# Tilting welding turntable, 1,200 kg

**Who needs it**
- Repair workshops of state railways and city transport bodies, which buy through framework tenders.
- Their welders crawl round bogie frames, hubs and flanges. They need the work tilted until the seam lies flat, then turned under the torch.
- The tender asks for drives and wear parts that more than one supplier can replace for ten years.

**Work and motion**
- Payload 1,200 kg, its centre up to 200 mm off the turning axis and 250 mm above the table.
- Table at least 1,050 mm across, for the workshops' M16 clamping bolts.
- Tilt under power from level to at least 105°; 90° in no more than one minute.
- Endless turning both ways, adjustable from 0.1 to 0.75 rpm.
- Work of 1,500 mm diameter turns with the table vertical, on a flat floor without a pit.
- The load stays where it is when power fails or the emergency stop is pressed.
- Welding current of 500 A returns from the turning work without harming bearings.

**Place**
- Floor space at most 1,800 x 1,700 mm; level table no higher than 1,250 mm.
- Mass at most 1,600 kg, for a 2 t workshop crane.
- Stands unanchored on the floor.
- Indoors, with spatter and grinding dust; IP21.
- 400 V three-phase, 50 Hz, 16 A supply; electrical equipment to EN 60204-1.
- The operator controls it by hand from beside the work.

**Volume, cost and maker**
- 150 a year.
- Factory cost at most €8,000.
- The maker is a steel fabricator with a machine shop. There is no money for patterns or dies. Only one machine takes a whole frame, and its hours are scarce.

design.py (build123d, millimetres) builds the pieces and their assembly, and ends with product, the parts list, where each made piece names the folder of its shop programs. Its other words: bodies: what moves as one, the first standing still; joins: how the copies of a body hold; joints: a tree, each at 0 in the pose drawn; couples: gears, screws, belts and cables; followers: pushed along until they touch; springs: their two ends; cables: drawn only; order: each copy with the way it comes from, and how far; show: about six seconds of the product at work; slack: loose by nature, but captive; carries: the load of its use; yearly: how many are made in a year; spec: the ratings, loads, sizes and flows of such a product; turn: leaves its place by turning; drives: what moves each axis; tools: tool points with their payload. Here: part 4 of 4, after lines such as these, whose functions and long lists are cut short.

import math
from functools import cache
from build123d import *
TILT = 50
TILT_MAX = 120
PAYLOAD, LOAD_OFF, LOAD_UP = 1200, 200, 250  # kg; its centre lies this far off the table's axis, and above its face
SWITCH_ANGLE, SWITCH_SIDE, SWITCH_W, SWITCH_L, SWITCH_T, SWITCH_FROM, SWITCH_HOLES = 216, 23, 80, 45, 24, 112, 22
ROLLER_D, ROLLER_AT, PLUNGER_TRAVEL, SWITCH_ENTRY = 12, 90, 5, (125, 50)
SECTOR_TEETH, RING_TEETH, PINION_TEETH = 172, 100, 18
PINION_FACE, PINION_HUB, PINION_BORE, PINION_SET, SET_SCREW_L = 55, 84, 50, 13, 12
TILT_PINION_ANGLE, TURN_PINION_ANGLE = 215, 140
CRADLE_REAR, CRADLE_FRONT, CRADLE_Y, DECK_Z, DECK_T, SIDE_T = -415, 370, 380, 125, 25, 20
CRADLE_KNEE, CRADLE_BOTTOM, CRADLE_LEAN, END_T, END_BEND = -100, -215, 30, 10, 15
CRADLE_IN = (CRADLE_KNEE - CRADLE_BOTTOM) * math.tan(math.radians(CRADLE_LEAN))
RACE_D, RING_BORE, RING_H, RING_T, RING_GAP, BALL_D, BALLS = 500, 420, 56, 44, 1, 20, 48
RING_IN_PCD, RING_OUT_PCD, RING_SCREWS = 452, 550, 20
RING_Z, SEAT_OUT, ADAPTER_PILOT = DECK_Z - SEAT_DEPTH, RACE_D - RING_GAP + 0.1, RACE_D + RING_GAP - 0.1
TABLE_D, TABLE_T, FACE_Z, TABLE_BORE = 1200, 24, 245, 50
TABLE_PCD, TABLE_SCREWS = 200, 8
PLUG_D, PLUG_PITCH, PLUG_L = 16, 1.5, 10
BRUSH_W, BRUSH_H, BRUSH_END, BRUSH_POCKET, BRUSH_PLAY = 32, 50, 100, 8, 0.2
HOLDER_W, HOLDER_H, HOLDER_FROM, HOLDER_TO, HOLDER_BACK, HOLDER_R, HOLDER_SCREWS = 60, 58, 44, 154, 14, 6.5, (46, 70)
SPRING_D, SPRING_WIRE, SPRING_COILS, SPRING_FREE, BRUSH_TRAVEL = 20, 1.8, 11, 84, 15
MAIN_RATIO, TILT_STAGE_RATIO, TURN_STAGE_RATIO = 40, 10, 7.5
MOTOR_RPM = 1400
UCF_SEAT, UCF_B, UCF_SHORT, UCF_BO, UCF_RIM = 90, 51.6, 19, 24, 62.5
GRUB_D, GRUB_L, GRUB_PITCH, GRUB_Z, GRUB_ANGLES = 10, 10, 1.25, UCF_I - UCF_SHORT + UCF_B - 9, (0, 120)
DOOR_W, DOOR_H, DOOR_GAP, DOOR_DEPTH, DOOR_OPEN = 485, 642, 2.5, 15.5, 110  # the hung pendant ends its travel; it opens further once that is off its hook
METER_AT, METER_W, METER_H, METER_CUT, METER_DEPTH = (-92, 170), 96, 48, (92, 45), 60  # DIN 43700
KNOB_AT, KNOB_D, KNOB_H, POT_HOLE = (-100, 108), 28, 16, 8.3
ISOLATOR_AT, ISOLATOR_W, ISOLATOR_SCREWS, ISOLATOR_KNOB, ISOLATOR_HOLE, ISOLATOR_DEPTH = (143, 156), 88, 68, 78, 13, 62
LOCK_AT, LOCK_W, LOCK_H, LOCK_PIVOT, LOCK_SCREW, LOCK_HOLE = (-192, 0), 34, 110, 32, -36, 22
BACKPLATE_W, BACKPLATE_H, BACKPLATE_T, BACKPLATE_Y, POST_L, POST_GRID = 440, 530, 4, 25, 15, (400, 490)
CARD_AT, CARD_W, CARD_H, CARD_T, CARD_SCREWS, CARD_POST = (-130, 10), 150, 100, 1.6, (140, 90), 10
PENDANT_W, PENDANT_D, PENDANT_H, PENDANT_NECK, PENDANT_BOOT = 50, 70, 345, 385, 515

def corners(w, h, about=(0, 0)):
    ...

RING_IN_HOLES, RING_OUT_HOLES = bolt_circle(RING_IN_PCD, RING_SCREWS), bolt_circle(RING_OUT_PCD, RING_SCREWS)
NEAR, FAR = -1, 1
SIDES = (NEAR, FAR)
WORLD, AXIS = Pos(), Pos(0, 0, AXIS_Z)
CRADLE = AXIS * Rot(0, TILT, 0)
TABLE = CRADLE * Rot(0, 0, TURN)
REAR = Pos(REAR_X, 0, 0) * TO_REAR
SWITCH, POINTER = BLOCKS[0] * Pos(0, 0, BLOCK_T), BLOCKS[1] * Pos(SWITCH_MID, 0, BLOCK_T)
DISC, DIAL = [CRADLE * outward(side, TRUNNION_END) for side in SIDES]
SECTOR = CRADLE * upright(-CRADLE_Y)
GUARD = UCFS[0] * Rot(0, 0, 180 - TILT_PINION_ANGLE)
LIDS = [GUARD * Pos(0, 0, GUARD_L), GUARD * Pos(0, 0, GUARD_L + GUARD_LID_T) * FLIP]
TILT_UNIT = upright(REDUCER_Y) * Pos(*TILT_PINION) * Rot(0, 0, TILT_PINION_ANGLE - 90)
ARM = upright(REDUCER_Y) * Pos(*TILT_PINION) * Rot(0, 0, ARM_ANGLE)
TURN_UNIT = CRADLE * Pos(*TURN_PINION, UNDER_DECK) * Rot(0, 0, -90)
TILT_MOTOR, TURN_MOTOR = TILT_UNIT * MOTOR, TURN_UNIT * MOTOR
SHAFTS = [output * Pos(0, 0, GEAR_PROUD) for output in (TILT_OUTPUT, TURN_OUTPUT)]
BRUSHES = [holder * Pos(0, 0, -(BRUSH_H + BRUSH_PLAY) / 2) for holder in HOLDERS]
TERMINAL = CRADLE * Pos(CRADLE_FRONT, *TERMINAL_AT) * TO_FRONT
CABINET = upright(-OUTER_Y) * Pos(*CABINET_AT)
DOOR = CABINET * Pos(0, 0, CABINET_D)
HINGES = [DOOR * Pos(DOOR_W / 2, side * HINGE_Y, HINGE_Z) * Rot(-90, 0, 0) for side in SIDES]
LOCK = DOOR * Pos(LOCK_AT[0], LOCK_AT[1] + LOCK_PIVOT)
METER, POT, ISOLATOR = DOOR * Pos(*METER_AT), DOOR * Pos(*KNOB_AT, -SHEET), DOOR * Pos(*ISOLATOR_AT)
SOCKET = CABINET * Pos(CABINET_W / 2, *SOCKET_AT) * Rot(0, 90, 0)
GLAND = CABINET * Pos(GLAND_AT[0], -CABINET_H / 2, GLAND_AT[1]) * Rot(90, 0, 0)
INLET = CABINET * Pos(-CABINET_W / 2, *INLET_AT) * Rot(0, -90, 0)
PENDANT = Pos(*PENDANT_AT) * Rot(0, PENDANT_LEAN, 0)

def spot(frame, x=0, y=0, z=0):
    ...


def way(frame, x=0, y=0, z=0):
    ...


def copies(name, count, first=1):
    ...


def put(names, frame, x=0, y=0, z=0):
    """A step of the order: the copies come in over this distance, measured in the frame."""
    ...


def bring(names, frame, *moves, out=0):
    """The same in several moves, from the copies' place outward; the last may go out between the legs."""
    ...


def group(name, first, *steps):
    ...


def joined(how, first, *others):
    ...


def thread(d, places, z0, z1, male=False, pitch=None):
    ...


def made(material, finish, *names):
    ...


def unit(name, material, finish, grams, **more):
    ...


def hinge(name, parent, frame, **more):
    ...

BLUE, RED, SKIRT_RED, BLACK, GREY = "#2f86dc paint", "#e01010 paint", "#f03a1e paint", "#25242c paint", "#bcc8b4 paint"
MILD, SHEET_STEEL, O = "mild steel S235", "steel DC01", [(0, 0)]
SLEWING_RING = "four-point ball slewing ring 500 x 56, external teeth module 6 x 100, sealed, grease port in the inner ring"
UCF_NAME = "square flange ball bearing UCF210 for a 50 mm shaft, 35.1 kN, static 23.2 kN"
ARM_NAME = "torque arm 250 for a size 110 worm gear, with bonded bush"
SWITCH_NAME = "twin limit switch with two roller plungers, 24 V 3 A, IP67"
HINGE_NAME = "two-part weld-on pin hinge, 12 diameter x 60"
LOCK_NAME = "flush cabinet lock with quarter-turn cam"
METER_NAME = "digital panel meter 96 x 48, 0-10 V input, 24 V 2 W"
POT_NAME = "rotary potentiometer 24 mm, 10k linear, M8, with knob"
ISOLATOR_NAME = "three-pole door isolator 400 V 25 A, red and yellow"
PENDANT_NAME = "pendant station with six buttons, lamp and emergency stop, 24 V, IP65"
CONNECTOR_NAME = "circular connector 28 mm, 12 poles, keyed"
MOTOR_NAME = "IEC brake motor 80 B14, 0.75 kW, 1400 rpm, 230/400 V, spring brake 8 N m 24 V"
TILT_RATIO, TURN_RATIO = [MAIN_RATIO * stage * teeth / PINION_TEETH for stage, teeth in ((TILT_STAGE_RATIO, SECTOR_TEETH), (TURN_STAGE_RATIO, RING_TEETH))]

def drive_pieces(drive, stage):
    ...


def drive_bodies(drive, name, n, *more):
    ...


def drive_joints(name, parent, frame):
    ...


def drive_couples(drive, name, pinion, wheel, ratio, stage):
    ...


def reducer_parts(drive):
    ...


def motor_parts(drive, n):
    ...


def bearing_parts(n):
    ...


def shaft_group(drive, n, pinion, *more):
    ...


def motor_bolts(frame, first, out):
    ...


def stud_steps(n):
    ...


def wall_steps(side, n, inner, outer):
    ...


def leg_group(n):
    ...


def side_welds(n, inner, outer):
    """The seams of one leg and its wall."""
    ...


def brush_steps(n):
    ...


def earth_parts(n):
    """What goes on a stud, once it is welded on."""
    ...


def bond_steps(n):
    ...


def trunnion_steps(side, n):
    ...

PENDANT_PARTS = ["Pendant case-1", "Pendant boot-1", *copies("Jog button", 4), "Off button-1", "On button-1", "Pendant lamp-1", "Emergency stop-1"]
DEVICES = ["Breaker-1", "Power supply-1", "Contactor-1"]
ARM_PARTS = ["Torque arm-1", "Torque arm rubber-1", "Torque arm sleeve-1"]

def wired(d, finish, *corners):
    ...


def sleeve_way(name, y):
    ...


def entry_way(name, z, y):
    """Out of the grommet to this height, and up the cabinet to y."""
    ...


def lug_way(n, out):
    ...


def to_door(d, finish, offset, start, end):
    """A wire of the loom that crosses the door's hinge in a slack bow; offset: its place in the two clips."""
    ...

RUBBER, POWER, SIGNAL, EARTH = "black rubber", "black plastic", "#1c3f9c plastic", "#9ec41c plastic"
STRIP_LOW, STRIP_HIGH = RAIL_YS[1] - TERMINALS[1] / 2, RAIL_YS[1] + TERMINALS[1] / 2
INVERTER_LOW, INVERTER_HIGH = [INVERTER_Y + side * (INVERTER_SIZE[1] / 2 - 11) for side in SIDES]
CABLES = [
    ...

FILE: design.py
    wired(4, EARTH, lug_way(4, 0), lug_way(4, 40), sleeve_way("earth", -430), *entry_way("earth", 45, STRIP_LOW)),
    # To the door: isolator in and out, speed knob, meter, earth bond
    to_door(7, POWER, (-4, -4), [(135, STRIP_HIGH, 50), (135, -105, 50)], [(ISOLATOR_AT[0], 235, 185), (ISOLATOR_AT[0], 188, 185)]),
    to_door(7, POWER, (4, -4), [(100, STRIP_HIGH, 55), (100, -105, 55)], [(80, 235, 175), (80, 85, 175), (ISOLATOR_AT[0], 85, 175), (ISOLATOR_AT[0], 124, 175)]),
    to_door(4, SIGNAL, (-6, 4), [(150, INVERTER_LOW, 115), (150, -105, 115)],
        [(-20, 235, 205), (-20, 60, 210), (KNOB_AT[0], 60, 210), (KNOB_AT[0], KNOB_AT[1] - 22, 210)]),

    to_door(4, SIGNAL, (0, 5), [(165, INVERTER_LOW, 105), (165, -105, 105)], [(METER_AT[0], 235, 170), (METER_AT[0], METER_AT[1] + 22, 170)]),
    to_door(4, EARTH, (6, 4), [lug_way(1, 0), lug_way(1, 30)], [lug_way(2, 15), lug_way(2, 0)]),
]

product = {
    "name": "Tilting welding positioner, 1,200 kg",
    "yearly": 150,
    "pieces": {
        **made(MILD, BLUE, "Leg side", "Leg top", "Leg bottom", "Leg cap", "Foot pad", "Outrigger", "Sleeve", "Cross tube", "Near outer plate", "Near inner plate",
            "Far inner plate", "Far outer plate", "Wall rim",
               "Bearing pad", "Front plate", "Floor plate", "Top plate", "Rear plate", "Bulkhead", "Lifting lug", "Stop post", "Stop pin", "Cable hook", "Hook collar",
               "Switch block", "Trunnion cap",
               "Deck", "Sector side", "Plain side", "Rear end", "Front end", "Pinion guard", "Guard lid", "Pinion fence", "Fence lid"),
        **made("structural steel S355", BLUE, "Trunnion housing", "Cradle boss"),
        **made(SHEET_STEEL, BLUE, "Service cover", "Cradle cover"),
        **made("phosphor bronze", "bronze", "Bush"),
        **made("steel C45", "blackened steel", "Trunnion", "Tilt shaft", "Rotation shaft"),
        **made("steel C45", RED, "Sector"),
        **made("alloy steel 42CrMo4", "blackened steel", "Pinion", "Rotation pinion"),
        **made(MILD, "blackened steel", "Cam disc", "Dog", "End plate", "Adapter", "Arm spacer"),
        **made(MILD, BLACK, "Faceplate"),  # a weld-through primer, which passes the weld current; bare in its slots, under them and on the hub
        **made(MILD, "steel", "Table hub"),  # bare and oiled, for the same current
        **made(MILD, SKIRT_RED, "Skirt"),
        **made("aluminium 5052-H32", "aluminium", "Dial"),
        **made(MILD, RED, "Pointer"),
        **made("brass C360", "brass", "Earth shaft", "Brush holder"),
        **made("phenolic laminate", "#7a4a26 plastic", "Brush board", "Terminal board"),
        **made("copper", "copper", "Earth link"),
        **made("spring steel", "steel", "Brush spring"),
        **made(SHEET_STEEL, GREY, "Cabinet shell", "Cabinet front", "Door", "Door edge"),
        **made(MILD, GREY, "Short door seat", "Long door seat"),
        **made("galvanised steel DX51D", "zinc steel", "Backplate"),
        **made("foam", "black rubber", "Door gasket"),
        **made("rubber EPDM", "black rubber", "Grommet"),
        **made("FR4", "green plastic", "Relay card"),
        **drive_pieces("Tilt", TILT_STAGE_RATIO),
        **drive_pieces("Rotation", TURN_STAGE_RATIO),
        "Brake coil": unit(MOTOR_NAME, MILD, "zinc steel", 1350),
        "Brake disc": unit(MOTOR_NAME, MILD, "blackened steel", 144),
        "Slewing ring inner": unit(SLEWING_RING, "alloy steel 42CrMo4", "steel", 16500),
        "Slewing ring balls": unit(SLEWING_RING, "bearing steel 100Cr6", "steel", 1600),
        "Slewing ring outer": unit(SLEWING_RING, "alloy steel 42CrMo4", "steel", 27000, threads=thread(12, RING_OUT_HOLES, RING_H, RING_H - 22)),
        "Flange bearing housing": unit(UCF_NAME, "cast iron", BLUE, 1670),
        "Flange bearing outer ring": unit(UCF_NAME, "bearing steel 100Cr6", "steel", 429),
        "Flange bearing inner ring": unit(UCF_NAME, "bearing steel 100Cr6", "steel", 343, threads=[
            {"male": False, "d": GRUB_D, "pitch": GRUB_PITCH, "from": spot(Rot(0, 0, a), UCF_RIM / 2, 0, GRUB_Z), "to": spot(Rot(0, 0, a), PINION_BORE / 2, 0, GRUB_Z)}
            for a in GRUB_ANGLES]),
        "Flange bearing grub screw": unit(UCF_NAME, "alloy steel 42CrMo4", "blackened steel", 4, threads=thread(GRUB_D, O, 0, -GRUB_L, True, GRUB_PITCH)),
        "Torque arm": unit(ARM_NAME, MILD, "zinc steel", 2240),
        "Torque arm rubber": unit(ARM_NAME, "rubber NR", "black rubber", 52),
        "Torque arm sleeve": unit(ARM_NAME, MILD, "zinc steel", 129),
        "Trunnion seal": unit("rotary shaft seal 80 x 100 x 10, type A, nbr", "rubber NBR", "black rubber", 62),
        "Grease nipple": unit("straight cone grease nipple, M6 x 1", MILD, "zinc steel", 3, threads=thread(6, O, 0, -5.5, True)),
        "Grease fitting": unit("straight compression fitting for 4 mm grease tube, M6 x 1", "brass C360", "brass", 14, threads=thread(6, O, 0, -6, True)),
        "Pinion key": unit("parallel key DIN6885 A 14 x 9 x 100", "steel C45", "steel", 96),
        "Rotation pinion key": unit("parallel key DIN6885 A 14 x 9 x 63", "steel C45", "steel", 59),
        "Drive key": unit("parallel key DIN6885 A 12 x 8 x 140", "steel C45", "steel", 103),
        "Faceplate screw": unit("low-head socket screw DIN7984 M16x70", "bolt steel 23MnB4", "blackened steel", 133, threads=thread(16, O, -32, -70, True)),
        "Adapter plug": unit("screw plug DIN906 M16x1.5, hexagon socket 8", MILD, "zinc steel", 13, threads=thread(PLUG_D, O, 0, -PLUG_L, True, PLUG_PITCH)),
        "Limit switch": unit(SWITCH_NAME, "zinc", "white paint", 280),
        "Switch plunger": unit(SWITCH_NAME, "stainless steel 420", "steel", 18),
        "Brush": unit("copper-graphite earthing brush 32 x 50, 300 A, with pigtail", "copper", "#6b4a3a plastic", 480),
        "Cable lug": unit("tubular cable lug 50 mm2, M12", "copper", "copper", 24),
        "Earth lug": unit("ring terminal 4 mm2, M6", "copper", "zinc steel", 2),
        "Earth lock washer": unit("serrated lock washer DIN6798 A 6.4", "spring steel", "zinc steel", 0.4),
        "Cable bush": unit("ribbed cable bush for a 25 hole", "LDPE", "black plastic", 3),
        "Earth weld stud": unit("weld stud ISO13918 PT M6 x 12", MILD, "copper", 3, threads=thread(6, O, 1, 13, True)),
        "Loom clip": unit("adhesive cable tie mount 25 x 25, with its tie", "PA6", "white plastic", 3),
        "Cable clip": unit("rubber-lined cable clamp for 10 mm, hole 5.3", SHEET_STEEL, "zinc steel", 8),
        "Mains inlet": unit("CEE panel inlet 400 V 16 A, 3P+N+E, IP44", "PA6", "red plastic", 150),
        "Rail": unit("top-hat rail EN 60715, 35 x 7.5 x 360", "galvanised steel DX51D", "zinc steel", 125),
        "Breaker": unit("three-pole circuit breaker 400 V C10", "PA6 V0", "white plastic", 350),
        "Power supply": unit("rail power supply 400 V to 24 V 4 A", "PC-ABS V0", "dark grey plastic", 330),
        "Contactor": unit("contactor 400 V 9 A AC-3, coil 24 V, with auxiliary contacts", "PA6 V0", "light grey plastic", 480),
        "Terminal strip": unit("rail terminal strip, 18 ways, 2.5 mm2 24 A", "PA6 V0", "grey plastic", 180),
        "Inverter": unit("frequency inverter 400 V 0.75 kW 2.5 A, sensorless vector, with torque limit and brake relay", "PC-ABS V0", "dark grey plastic", 1200),
        "Cabinet standoff": unit("male-female hexagon standoff M6 x 15 + 10, steel", MILD, "zinc steel", 10,
            threads=thread(6, O, 0, -10, True) + thread(6, O, POST_L, 3)),
        "Card standoff": unit("male-female hexagon standoff M3 x 10 + 6, brass", "brass C360", "brass", 2,
            threads=thread(3, O, 0, -6, True) + thread(3, O, CARD_POST, 3)),
        "Pendant socket": unit(CONNECTOR_NAME + ", panel socket", "zinc", "chrome", 45, threads=thread(28, O, 0, -14, True, 1) + thread(28, O, 6, 16, True, 1)),
        "Socket nut": unit("panel nut M28 x 1", "brass C360", "chrome", 14, threads=thread(28, O, 0, 5, pitch=1)),
        "Pendant plug": unit(CONNECTOR_NAME + ", cable plug with screw ring", "PA6", "black plastic", 70, threads=thread(28, O, 6, 16, pitch=1)),
        "Cable gland": {"bought": "GLAND M16", "finish": "black plastic"},
        "Gland nut": unit("gland lock nut M16 x 1.5", "PA6", "black plastic", 2, threads=thread(16, O, 0, 5, pitch=1.5)),
        "Hinge pin": unit(HINGE_NAME, MILD, GREY, 32),
        "Hinge cup": unit(HINGE_NAME, MILD, GREY, 19),
        "Lock body": unit(LOCK_NAME, "zinc", "black paint", 150, threads=thread(4, [(0, LOCK_SCREW - LOCK_PIVOT)], 0, 7)),
        "Lock handle": unit(LOCK_NAME, "zinc", "chrome", 65),
        "Lock cam": unit(LOCK_NAME, MILD, "zinc steel", 40),
        "Speed meter": unit(METER_NAME, "PC-ABS V0", "black plastic", 130),
        "Meter window": unit(METER_NAME, "PC", "#4a0a14 plastic", 3),
        "Potentiometer": unit(POT_NAME, "zinc", "zinc steel", 16, threads=thread(8, O, 0, 8, True, 0.75)),
        "Speed knob": unit(POT_NAME, "aluminium 6061-T6", "aluminium", 14),
        "Potentiometer nut": unit("panel nut M8 x 0.75", "brass C360", "chrome", 1, threads=thread(8, O, 0, 2, pitch=0.75)),
        "Isolator plate": unit(ISOLATOR_NAME, "PC", "#f5cf1b plastic", 45),
        "Isolator body": unit(ISOLATOR_NAME, "PA6 V0", "black plastic", 210, threads=thread(4, corners(ISOLATOR_SCREWS, ISOLATOR_SCREWS), 0, -10)),
        "Isolator knob": unit(ISOLATOR_NAME, "PC", "#f02a30 plastic", 40),
        "Pendant case": unit(PENDANT_NAME, "ABS", "#fb7a10 plastic", 620),
        "Pendant boot": unit(PENDANT_NAME, "rubber", "black rubber", 45),
        "Jog button": unit(PENDANT_NAME, "ABS", "white plastic", 8),
        "Off button": unit(PENDANT_NAME, "ABS", "#d81c1c plastic", 8),
        "On button": unit(PENDANT_NAME, "ABS", "#3aa845 plastic", 8),
        "Pendant lamp": unit(PENDANT_NAME, "PC", "light grey plastic", 5),
        "Emergency stop": unit(PENDANT_NAME, "ABS", "#e01818 plastic", 20),
        "Sector dowel": {"bought": "ISO2338 16x60"},
        "Table dowel": {"bought": "ISO2338 20x60"},
        **{name: {"bought": size, "finish": "blackened steel"} for name, size in {
            "Sector screw": "ISO4762 M16x50", "Earth shaft screw": "ISO4762 M16x60", "Ring screw": "ISO4762 M12x50", "Adapter screw": "ISO10642 M12x35",
            "Trunnion screw": "ISO4762 M12x45", "Tilt reducer screw": "ISO4762 M10x25", "Rotation reducer screw": "ISO4762 M10x30",
            "Brush board screw": "ISO4762 M8x30", "Holder screw": "ISO4762 M6x70",
            "Terminal board screw": "ISO4762 M6x20", "Dog screw": "ISO4762 M5x20", "Limit switch screw": "ISO4762 M4x35", "End plate screw": "ISO10642 M12x30",
            "Cam disc screw": "ISO10642 M6x20",
            "Trunnion cap screw": "ISO10642 M6x16", "Fence screw": "ISO10642 M5x80", "Pinion set screw": "ISO4026 M8x12"}.items()},
        **{name: {"bought": size} for name, size in {
            # The flange bearings' bolts are of grade 10.9: four clamp a housing against 35 kN, and the near one takes 22 kN at the torque limit.
            "Flange bearing bolt": "ISO4017 M12x45", "Bulkhead bolt": "ISO4017 M12x55", "Bulkhead nut": "ISO4032 M12", "Flange bearing washer": "ISO7089 M12",
            "Arm bolt": "ISO4017 M16x120", "Arm washer": "ISO7089 M16", "Arm nut": "ISO4032 M16", "Bonding bolt": "ISO4017 M12x16", "Bonding washer": "ISO7089 M12",
            "Inlet nut": "CLINCH M5", "Motor bolt": "ISO4017 M6x20", "Earth nut": "ISO4032 M6", "Guard screw": "ISO7045 M5x12",
            "Brush board washer": "ISO7089 M8", "Terminal board washer": "ISO7089 M6", "Service cover screw": "ISO7045 M6x10",
            "Cradle cover screw": "ISO7045 M6x16", "Dial screw": "ISO7045 M6x12", "Backplate screw": "ISO7045 M6x12", "Inlet screw": "ISO7045 M5x12",
            "Clip screw": "ISO7045 M5x8",
            "Pointer screw": "ISO7045 M4x12", "Rail screw": "ISO7045 M4x6", "Inverter screw": "ISO7045 M4x8", "Isolator screw": "ISO7045 M4x16",
            "Lock screw": "ISO7045 M4x6", "Card screw": "ISO7045 M3x6"}.items()},
        **{name: {"bought": size, "material": "brass C360", "finish": "brass"} for name, size in {
            "Earth stud": "ISO4017 M12x60", "Brush terminal bolt": "ISO4017 M12x25", "Stud nut": "ISO4032 M12", "Stud washer": "ISO7089 M12"}.items()},
    },
    "bodies": {
        "frame": ["Floor plate-1"],
        "tilt": [
            "Deck-1", "Sector side-1", "Plain side-1", "Rear end-1", "Front end-1", *copies("Cradle boss", 2), *copies("Stop pin", 2), "Pinion fence-1",
            "Fence lid-1", *copies("Fence screw", 3), "Cable clip-5", "Clip screw-5", "Cable bush-1", "Cradle cover-1", *copies("Cradle cover screw", 6),
            *copies("Trunnion", 2), *copies("Trunnion screw", 8), "Cam disc-1", *copies("Cam disc screw", 4), *copies("Dog", 2), *copies("Dog screw", 4), "Dial-1",
            *copies("Dial screw", 4),
            "Sector-1", *copies("Sector screw", 8), *copies("Sector dowel", 2), "Slewing ring inner-1", "Slewing ring balls-1", *copies("Ring screw", RING_SCREWS),
            "Rotation reducer case-1", *copies("Rotation reducer screw", 6), "Rotation motor stator-1", "Rotation motor cowl-1", "Brake coil-2", *copies("Motor bolt", 4, 5),
            *copies("Grease fitting", 2), "Grease nipple-3", "Bonding washer-1", "Bonding bolt-1",
            "Brush board-1", *copies("Brush board screw", 4), *copies("Brush board washer", 4), *copies("Brush holder", 2), *copies("Holder screw", 8),
            *copies("Brush spring", 2), *copies("Cable lug", 7),
            *copies("Brush terminal bolt", 2), "Terminal board-1", *copies("Terminal board screw", 4), *copies("Terminal board washer", 4),
            "Earth link-1", *copies("Earth stud", 2), *copies("Stud nut", 6), *copies("Stud washer", 4)],
        "rotation": ["Slewing ring outer-1", "Adapter-1", *copies("Adapter screw", RING_SCREWS), "Table hub-1", "Faceplate-1", "Skirt-1",
            *copies("Faceplate screw", TABLE_SCREWS), *copies("Table dowel", 2), "Adapter plug-1", "Earth shaft-1", "Earth shaft screw-1"],
        **drive_bodies("Tilt", "tilt", 1, "Pinion-1", "Pinion key-1", "Pinion set screw-1", *copies("Flange bearing inner ring", 2),
            *copies("Flange bearing grub screw", 4)),
        **drive_bodies("Rotation", "rotation", 2, "Rotation pinion-1", "Rotation pinion key-1", "End plate-3", "End plate screw-3"),
        "brush 1": ["Brush-1"],
        "brush 2": ["Brush-2"],
        "level limit": ["Switch plunger-1"],
        "end limit": ["Switch plunger-2"],
        "door": [
            "Door-1", *copies("Door edge", 2), *copies("Hinge cup", 2), "Lock body-1", "Lock screw-1", "Speed meter-1", "Meter window-1", "Potentiometer-1",
            "Potentiometer nut-1", "Isolator plate-1", "Isolator body-1",
            *copies("Isolator screw", 4), "Earth weld stud-3", *earth_parts(3), "Loom clip-2"],
        "lock": ["Lock handle-1", "Lock cam-1"],
        "isolator": ["Isolator knob-1"],
        "speed": ["Speed knob-1"],
        "pendant": PENDANT_PARTS,
    },
    "joins": [
        *side_welds(1, "Near inner plate-1", "Near outer plate-1"), *side_welds(2, "Far inner plate-1", "Far outer plate-1"),
        *joined("weld", "Floor plate-1", *copies("Cross tube", 2), "Front plate-1", "Rear plate-1", "Bulkhead-1"),
        *joined("weld", "Rear plate-1", "Top plate-1", "Bulkhead-1"), ["Front plate-1", "Bulkhead-1", "weld"],
        ["Outrigger-1", "Foot pad-1", "weld"], ["Bearing pad-1", "Near inner plate-1", "weld"], ["Pinion guard-1", "Near inner plate-1", "weld"],
        *joined("weld", "Stop post-1", "Far inner plate-1", "Far outer plate-1"),
        ["Cable hook-1", "Wall rim-1", "weld"], ["Hook collar-1", "Cable hook-1", "weld"],
        *joined("weld", "Deck-1", "Sector side-1", "Plain side-1", "Rear end-1", "Front end-1"),
        *joined("weld", "Sector side-1", "Rear end-1", "Front end-1", "Cradle boss-1"),
        *joined("weld", "Plain side-1", "Rear end-1", "Front end-1", "Cradle boss-2", *copies("Stop pin", 2)),
        ["Skirt-1", "Faceplate-1", "weld"],
        *joined("weld", "Cabinet front-1", "Cabinet shell-1", *copies("Short door seat", 2), *copies("Long door seat", 2), *copies("Hinge pin", 2)),
        *[[f"Short door seat-{a}", f"Long door seat-{b}", "weld"] for a in (1, 2) for b in (1, 2)],
        *joined("weld", "Door-1", *copies("Door edge", 2), *copies("Hinge cup", 2)),
        *[[f"Earth weld stud-{n}", plate, "weld"] for n, plate in enumerate(("Backplate-1", "Backplate-1", "Door-1", "Cabinet shell-1", "Rear plate-1"), 1)],
        *[[f"End plate screw-{n}", shaft, "glue"] for n, shaft in enumerate(("Tilt shaft-1", "Rotation shaft-1", "Rotation shaft-1"), 1)],  # medium thread locker, which a key undoes
        ["Pinion set screw-1", "Pinion-1", "glue"],  # medium thread locker, which a key undoes
        *joined("glue", "Cabinet shell-1", "Grommet-1", "Loom clip-1"), ["Door-1", "Loom clip-2", "glue"],
        *joined("glue", "Door gasket-1", *copies("Short door seat", 2), *copies("Long door seat", 2)),
        *[[f"{piece}-{n}", f"Trunnion housing-{n}", "press"] for piece in ("Bush", "Trunnion seal") for n in (1, 2)],
        *joined("press", "Sector side-1", *copies("Sector dowel", 2)), ["Cable bush-1", "Trunnion-2", "press"],
        *joined("press", "Table hub-1", *copies("Table dowel", 2)), *joined("press", "Cabinet shell-1", *copies("Inlet nut", 4)),
        *joined("snap", "Rail-1", *DEVICES), ["Rail-2", "Terminal strip-1", "snap"], ["Door-1", "Speed meter-1", "snap"],
    ],
    "joints": [
        {"name": "tilt", "type": "hinge", "on": "frame", "moves": "tilt", "at": spot(AXIS), "axis": [0, 1, 0], "range": [-TILT, TILT_MAX - TILT]},
        hinge("rotation", "tilt", CRADLE * Pos(0, 0, RING_Z + RING_H / 2)),
        *drive_joints("tilt", "frame", TILT_UNIT), *drive_joints("rotation", "tilt", TURN_UNIT),
        *[{"name": name, "type": "slide", "on": "frame", "moves": name, "at": spot(SWITCH, SWITCH_FROM, side * SWITCH_SIDE, SWITCH_T / 2), "axis": way(SWITCH, x=1),
            "range": [0, PLUNGER_TRAVEL]}
          for name, side in zip(("level limit", "end limit"), SIDES)],
        *[{"name": f"brush {n}", "type": "slide", "on": "tilt", "moves": f"brush {n}", "at": spot(brush, y=BRUSH_END / 2), "axis": way(brush, y=1),
            "range": [0, BRUSH_TRAVEL]}
          for n, brush in enumerate(BRUSHES, 1)],
        hinge("door", "frame", HINGES[0], range=[0, DOOR_OPEN], after={"lock": 90}),
        hinge("lock", "door", LOCK, range=[0, 90], holds_by=["Lock handle-1", "Lock body-1"]),  # locked while the handle is stowed
        hinge("isolator", "door", ISOLATOR, range=[0, 90], holds_by=["Isolator knob-1", "Isolator body-1"]),
        hinge("speed", "door", POT, range=[-150, 150], holds_by=["Speed knob-1", "Potentiometer-1"]),
        {"name": "pendant", "type": "ball", "on": "frame", "moves": "pendant", "at": spot(PENDANT, z=PENDANT_NECK), "axis": way(PENDANT, z=1), "slack": True},
    ],
    "couples": [
        *drive_couples("Tilt", "tilt", "Pinion-1", "Sector-1", SECTOR_TEETH / PINION_TEETH, TILT_STAGE_RATIO),
        *drive_couples("Rotation", "rotation", "Rotation pinion-1", "Slewing ring outer-1", -RING_TEETH / PINION_TEETH, TURN_STAGE_RATIO),
    ],
    "followers": [
        *[{"joint": name, "between": [f"Switch plunger-{n}", f"Dog-{n}"], "toward": -1} for n, name in ((1, "level limit"), (2, "end limit"))],
        *[{"joint": f"brush {n}", "between": [f"Brush-{n}", "Earth shaft-1"], "toward": -1} for n in (1, 2)],
    ],
    "springs": [  # 58 N on a new brush, 34 N on one that has worn by 15
        {"copy": f"Brush spring-{n}", "from": ["tilt", spot(brush, y=HOLDER_TO - HOLDER_BACK)], "to": [f"brush {n}", spot(brush, y=BRUSH_END - BRUSH_POCKET)]}
        for n, brush in enumerate(BRUSHES, 1)],
    # A motor gives 5.1 N m; with the worms' and gears' losses about half of it reaches each axis. The peaks are the inverters' torque limits,
    # 1.5 times that. Speeds are those at 50 Hz. The worms do not lock once they run, so both motors have a brake.
    "drives": [
        {"joint": "tilt", "by": ["Tilt motor stator-1", "Tilt motor rotor-1"], "rated": 9500, "peak": 14000, "speed": round(MOTOR_RPM * 6 / TILT_RATIO, 1),
            "brake": True},
        {"joint": "rotation", "by": ["Rotation motor stator-1", "Rotation motor rotor-1"], "rated": 4200, "peak": 6300,
            "speed": round(MOTOR_RPM * 6 / TURN_RATIO, 1), "brake": True},
    ],
    "tools": [{"on": "Faceplate-1", "at": spot(TABLE, LOAD_OFF, 0, FACE_Z + LOAD_UP), "payload_kg": PAYLOAD}],
    "cables": CABLES,
    "order": [
        # The frame is welded up
        leg_group(1), leg_group(2), {"put": ["@leg 1"]}, put(copies("Cross tube", 2), WORLD, y=100), put("@leg 2", WORLD, y=100), put("Outrigger-1", WORLD, y=-50),
        put("Floor plate-1", WORLD, z=50), put("Front plate-1", WORLD, x=50),
        *wall_steps(NEAR, 1, "Near inner plate-1", "Near outer plate-1"), *wall_steps(FAR, 2, "Far inner plate-1", "Far outer plate-1"),
        put("Pinion guard-1", WORLD, y=150), put("Bulkhead-1", WORLD, z=800), put("Rear plate-1", WORLD, x=-50), put("Stop post-1", WORLD, y=200),
        put("Earth weld stud-5", WORLD, x=30), put(["Top plate-1", *copies("Lifting lug", 2)], WORLD, z=100),
        group("hook", "Cable hook-1", put("Hook collar-1", WORLD, y=320)), put("@hook", WORLD, z=100),  # the collar slides on from the straight end
        *[put(f"Bush-{n}", WORLD, y=-side * 150) for n, side in enumerate(SIDES, 1)], put(copies("Grease nipple", 2), WORLD, z=30),
        put(copies("Cable clip", 2), WORLD, z=30), put(copies("Clip screw", 2), WORLD, z=30), put(copies("Cable clip", 2, 3), WORLD, y=30),
        put(copies("Clip screw", 2, 3), WORLD, y=30),
        *[bring(name, WORLD, (60, 0, 0), (0, 130, 250), (-300, 0, 0)) for name in earth_parts(5)], *bond_steps(2),
        # Tilt drive. A gauge link from a mandrel in the bushes sets each end of the shaft, and only then are its bearings' bolts drawn tight.
        bring(bearing_parts(1), WORLD, (0, 160, 0), out=900),
        *[bring(copies(f"Flange bearing {piece}", 4), WORLD, (0, 180, 0), out=900) for piece in ("washer", "bolt")],
        shaft_group("Tilt", 1, "Pinion", put("Pinion set screw-1", SHAFTS[0], x=30)), bring("@Tilt shaft", WORLD, (0, 320, 0), out=700),
        *[bring(names, WORLD, (0, 250, 0), out=900) for names in (bearing_parts(2), copies("Flange bearing washer", 4, 5), copies("Bulkhead bolt", 4))],
        *[bring([f"{piece}-{first + k}" for k in pair], WORLD, (0, -40, 0), out=900)
          for piece, first in (("Flange bearing washer", 8), ("Bulkhead nut", 0)) for pair in ((1, 4), (2, 3))],
        *[bring(f"Guard lid-{n}", lid, (0, 70, 0), (900, 0, 0)) for n, lid in enumerate(LIDS, 1)],
        *[bring(copies("Guard screw", 2, 2 * n - 1), GUARD, (0, 0, 60), (900, 0, 0)) for n in (1, 2)],
        group("tilt reducer", reducer_parts("Tilt"), put(ARM_PARTS, ARM, z=30), put(copies("Tilt reducer screw", 8), ARM, z=40)),
        bring("@tilt reducer", WORLD, (0, 190, 0), (0, 0, 100), out=1000),
        *[bring(name, WORLD, (0, y, 0), (200, 0, 0), (0, 0, 100), out=700) for name, y in (("Arm spacer-1", 0), ("Arm bolt-1", 130), ("Arm washer-1", -40), ("Arm nut-1", -40))],
        put("End plate-1", TILT_UNIT, z=-30), put("End plate screw-1", TILT_UNIT, z=-50),
        bring(motor_parts("Tilt", 1), WORLD, (0, 50, 0), out=1000), *motor_bolts(TILT_MOTOR, 0, 1000),
        # The cradle is welded and fitted out on the bench
        group(
            "cradle", "Deck-1", put(["Sector side-1", "Plain side-1"], CRADLE, z=-50), put("Rear end-1", CRADLE, x=-100), put("Front end-1", CRADLE, x=100),
            put("Cradle boss-1", CRADLE, y=-150), put(["Cradle boss-2", *copies("Stop pin", 2)], CRADLE, y=150),
            put("Grease fitting-1", CRADLE, z=-30), put("Grease fitting-2", CRADLE, y=-30), put("Grease nipple-3", CRADLE, y=30), *bond_steps(1),
            *[bring(name, CRADLE, (0, -30, 0), (0, 0, -150)) for name in ("Cable clip-5", "Clip screw-5")],
            put("Sector-1", SECTOR, z=100), put(copies("Sector dowel", 2), SECTOR, z=100), put(copies("Sector screw", 8), SECTOR, z=80),
            bring(reducer_parts("Rotation"), CRADLE, (0, 0, -5), (0, -70, 0), (80, 0, 0), (0, 0, -400)), put(copies("Rotation reducer screw", 6), CRADLE, z=120),
            shaft_group("Rotation", 2, "Rotation pinion"), put("@Rotation shaft", CRADLE, z=200),
            put("End plate-2", CRADLE, z=-30), put("End plate screw-2", CRADLE, z=-50), put("End plate-3", CRADLE, z=30), put("End plate screw-3", CRADLE, z=50),
            put(motor_parts("Rotation", 2), CRADLE, z=-200), *motor_bolts(TURN_MOTOR, 4, 0),
            put("Terminal board-1", TERMINAL, z=30), put(["Earth link-1", *copies("Terminal board washer", 4)], TERMINAL, z=40),
            put(copies("Terminal board screw", 4), TERMINAL, z=40),
            *stud_steps(1), *stud_steps(2),
            put(copies("Stud nut", 2, 3), TERMINAL, z=50), put(copies("Stud washer", 2, 3), TERMINAL, z=50), put(copies("Stud nut", 2, 5), TERMINAL, z=50)),
        put("@cradle", Rot(0, TILT_PINION_ANGLE - 180 - 70, 0), x=900),
        *trunnion_steps(NEAR, 1), *trunnion_steps(FAR, 2),
        put("Cam disc-1", DISC, z=30), put(copies("Cam disc screw", 4), DISC, z=30), put(copies("Dog", 2), DISC, z=30), put(copies("Dog screw", 4), DISC, z=30),
        put(["Limit switch-1", *copies("Switch plunger", 2)], DISC, z=40), put(copies("Limit switch screw", 4), DISC, z=50),
        put("Dial-1", DIAL, z=30), put(copies("Dial screw", 4), DIAL, z=30), put("Cable bush-1", DIAL, z=30), put("Pointer-1", DIAL, z=30),
        put(copies("Pointer screw", 2), DIAL, z=30),
        bring("Brush board-1", CRADLE, (0, 0, -5), (140, 0, 0), (0, 0, -340), (460, 0, 0), out=700),
        *[bring(copies(f"Brush board {piece}", 4), CRADLE, (0, 0, -350), (600, 0, 0), out=700) for piece in ("washer", "screw")],
        # Table
        put(["Slewing ring inner-1", "Slewing ring balls-1", "Slewing ring outer-1"], CRADLE, z=100), put(copies("Ring screw", RING_SCREWS), CRADLE, z=80),
        put("Adapter-1", CRADLE, z=50), put([*copies("Adapter screw", RING_SCREWS), "Adapter plug-1"], CRADLE, z=50),
        put("Pinion fence-1", CRADLE, z=100), put("Fence lid-1", CRADLE, z=50), put(copies("Fence screw", 3), CRADLE, z=100),
        group("hub", "Table hub-1", put(copies("Table dowel", 2), CRADLE, z=70), put("Earth shaft-1", CRADLE, z=-30), put("Earth shaft screw-1", CRADLE, z=70)),
        put("@hub", CRADLE, z=200),
        *brush_steps(1), *brush_steps(2),  # after the shaft, against which their springs are pressed
        {"put": ["Cradle cover-1"], "turn": {"at": spot(CRADLE, CRADLE_FRONT - CRADLE_IN, 0, CRADLE_BOTTOM), "axis": [0, 1, 0], "angle": -20},  # it swings up over the motor
         "path": [way(CRADLE, z=-33), way(Rot(0, TILT - 20, 0), x=720), [900, 0, 0]]},
        bring(copies("Cradle cover screw", 6), CRADLE, (0, 0, -30), (-1100, 0, 0)),
        group("table", "Faceplate-1", put("Skirt-1", CRADLE, z=-50)), put("@table", CRADLE, z=100), put(copies("Faceplate screw", TABLE_SCREWS), CRADLE, z=90),
        # Cabinet
        group("shell", "Cabinet shell-1", put(copies("Inlet nut", 4), INLET, z=-20)),
        group(
            "cabinet", "Cabinet front-1", put(copies("Short door seat", 2), CABINET, z=-250), put(copies("Long door seat", 2), CABINET, z=-250),
            put("@shell", CABINET, z=-250),
            put(copies("Hinge pin", 2), CABINET, z=30), put("Earth weld stud-4", CABINET, z=250), put("Door gasket-1", CABINET, z=50),
            put("Pendant socket-1", SOCKET, z=30), put("Socket nut-1", SOCKET, z=-30),
            put("Cable gland-1", GLAND, z=30), put("Gland nut-1", GLAND, z=-30), put("Grommet-1", CABINET, z=30),
            *[put(name, CABINET, z=250) for name in earth_parts(4)], bring("Loom clip-1", CABINET, (-100, 0, 0), (0, 0, 200))),
        put("@cabinet", CABINET, z=100), put(copies("Cabinet standoff", 4), CABINET, z=30),
        group(
            "backplate", "Backplate-1", put(copies("Earth weld stud", 2), CABINET, z=30), put(copies("Rail", 2), CABINET, z=30),
            put(copies("Rail screw", 4), CABINET, z=30), put([*DEVICES, "Terminal strip-1", *copies("Inverter", 2)], CABINET, z=30),
            put([*copies("Card standoff", 6), *copies("Inverter screw", 8)], CABINET, z=30), put("Relay card-1", CABINET, z=30),
            put(copies("Card screw", 6), CABINET, z=30),
            *[put(list(pair), CABINET, z=30) for pair in zip(earth_parts(1), earth_parts(2))]),
        put("@backplate", CABINET, z=250), put(copies("Backplate screw", 4), CABINET, z=30),
        group(
            "door", "Door-1", put(copies("Door edge", 2), DOOR, z=-30), put(copies("Hinge cup", 2), DOOR, z=30),
            *[put(name, DOOR, z=-30) for name in ("Earth weld stud-3", *earth_parts(3), "Loom clip-2")],
            put(["Speed meter-1", "Meter window-1"], DOOR, z=80),
            put(["Lock body-1", "Lock handle-1"], DOOR, z=40), put(["Lock screw-1", "Lock cam-1"], DOOR, z=-20),
            put(["Potentiometer-1"], DOOR, z=-30), put("Potentiometer nut-1", DOOR, z=30), put("Speed knob-1", DOOR, z=30),
            put("Isolator body-1", DOOR, z=-30), put("Isolator plate-1", DOOR, z=30), put(copies("Isolator screw", 4), DOOR, z=30),
            put("Isolator knob-1", DOOR, z=50)),
        {"put": ["@door"], "turn": {"at": spot(HINGES[0]), "axis": [0, 0, 1], "angle": 120}, "from": [0, 0, 1], "travel": 30},
        put("Mains inlet-1", INLET, z=50), put(copies("Inlet screw", 4), INLET, z=30), put("Service cover-1", REAR, z=30),
        put(copies("Service cover screw", 8), REAR, z=30),
        put("Pendant plug-1", SOCKET, z=30), put(PENDANT_PARTS, WORLD, y=-200),
    ],
    "show": [
        {"move": {"tilt": -TILT}, "seconds": 1.2},
        {"move": {"rotation": 90}, "seconds": 1},
        {"move": {"tilt": 90 - TILT, "rotation": 180}, "seconds": 1.6},
        {"move": {"rotation": 360}, "seconds": 1.6, "steady": True},
        {"move": {"tilt": 0}, "seconds": 0.8},
    ],
    "carries": [{"on": ["Faceplate-1"], "newtons": PAYLOAD * 9.81}],
    "spec": {"grams": 1350000, "volts": 400, "watts": 2000, "ip": 21, "loads": [
        {"on": "Faceplate-1", "newtons": PAYLOAD * 9.81, "way": [0, 0, -1], "at": spot(TABLE, LOAD_OFF, 0, FACE_Z + LOAD_UP)}]},
}
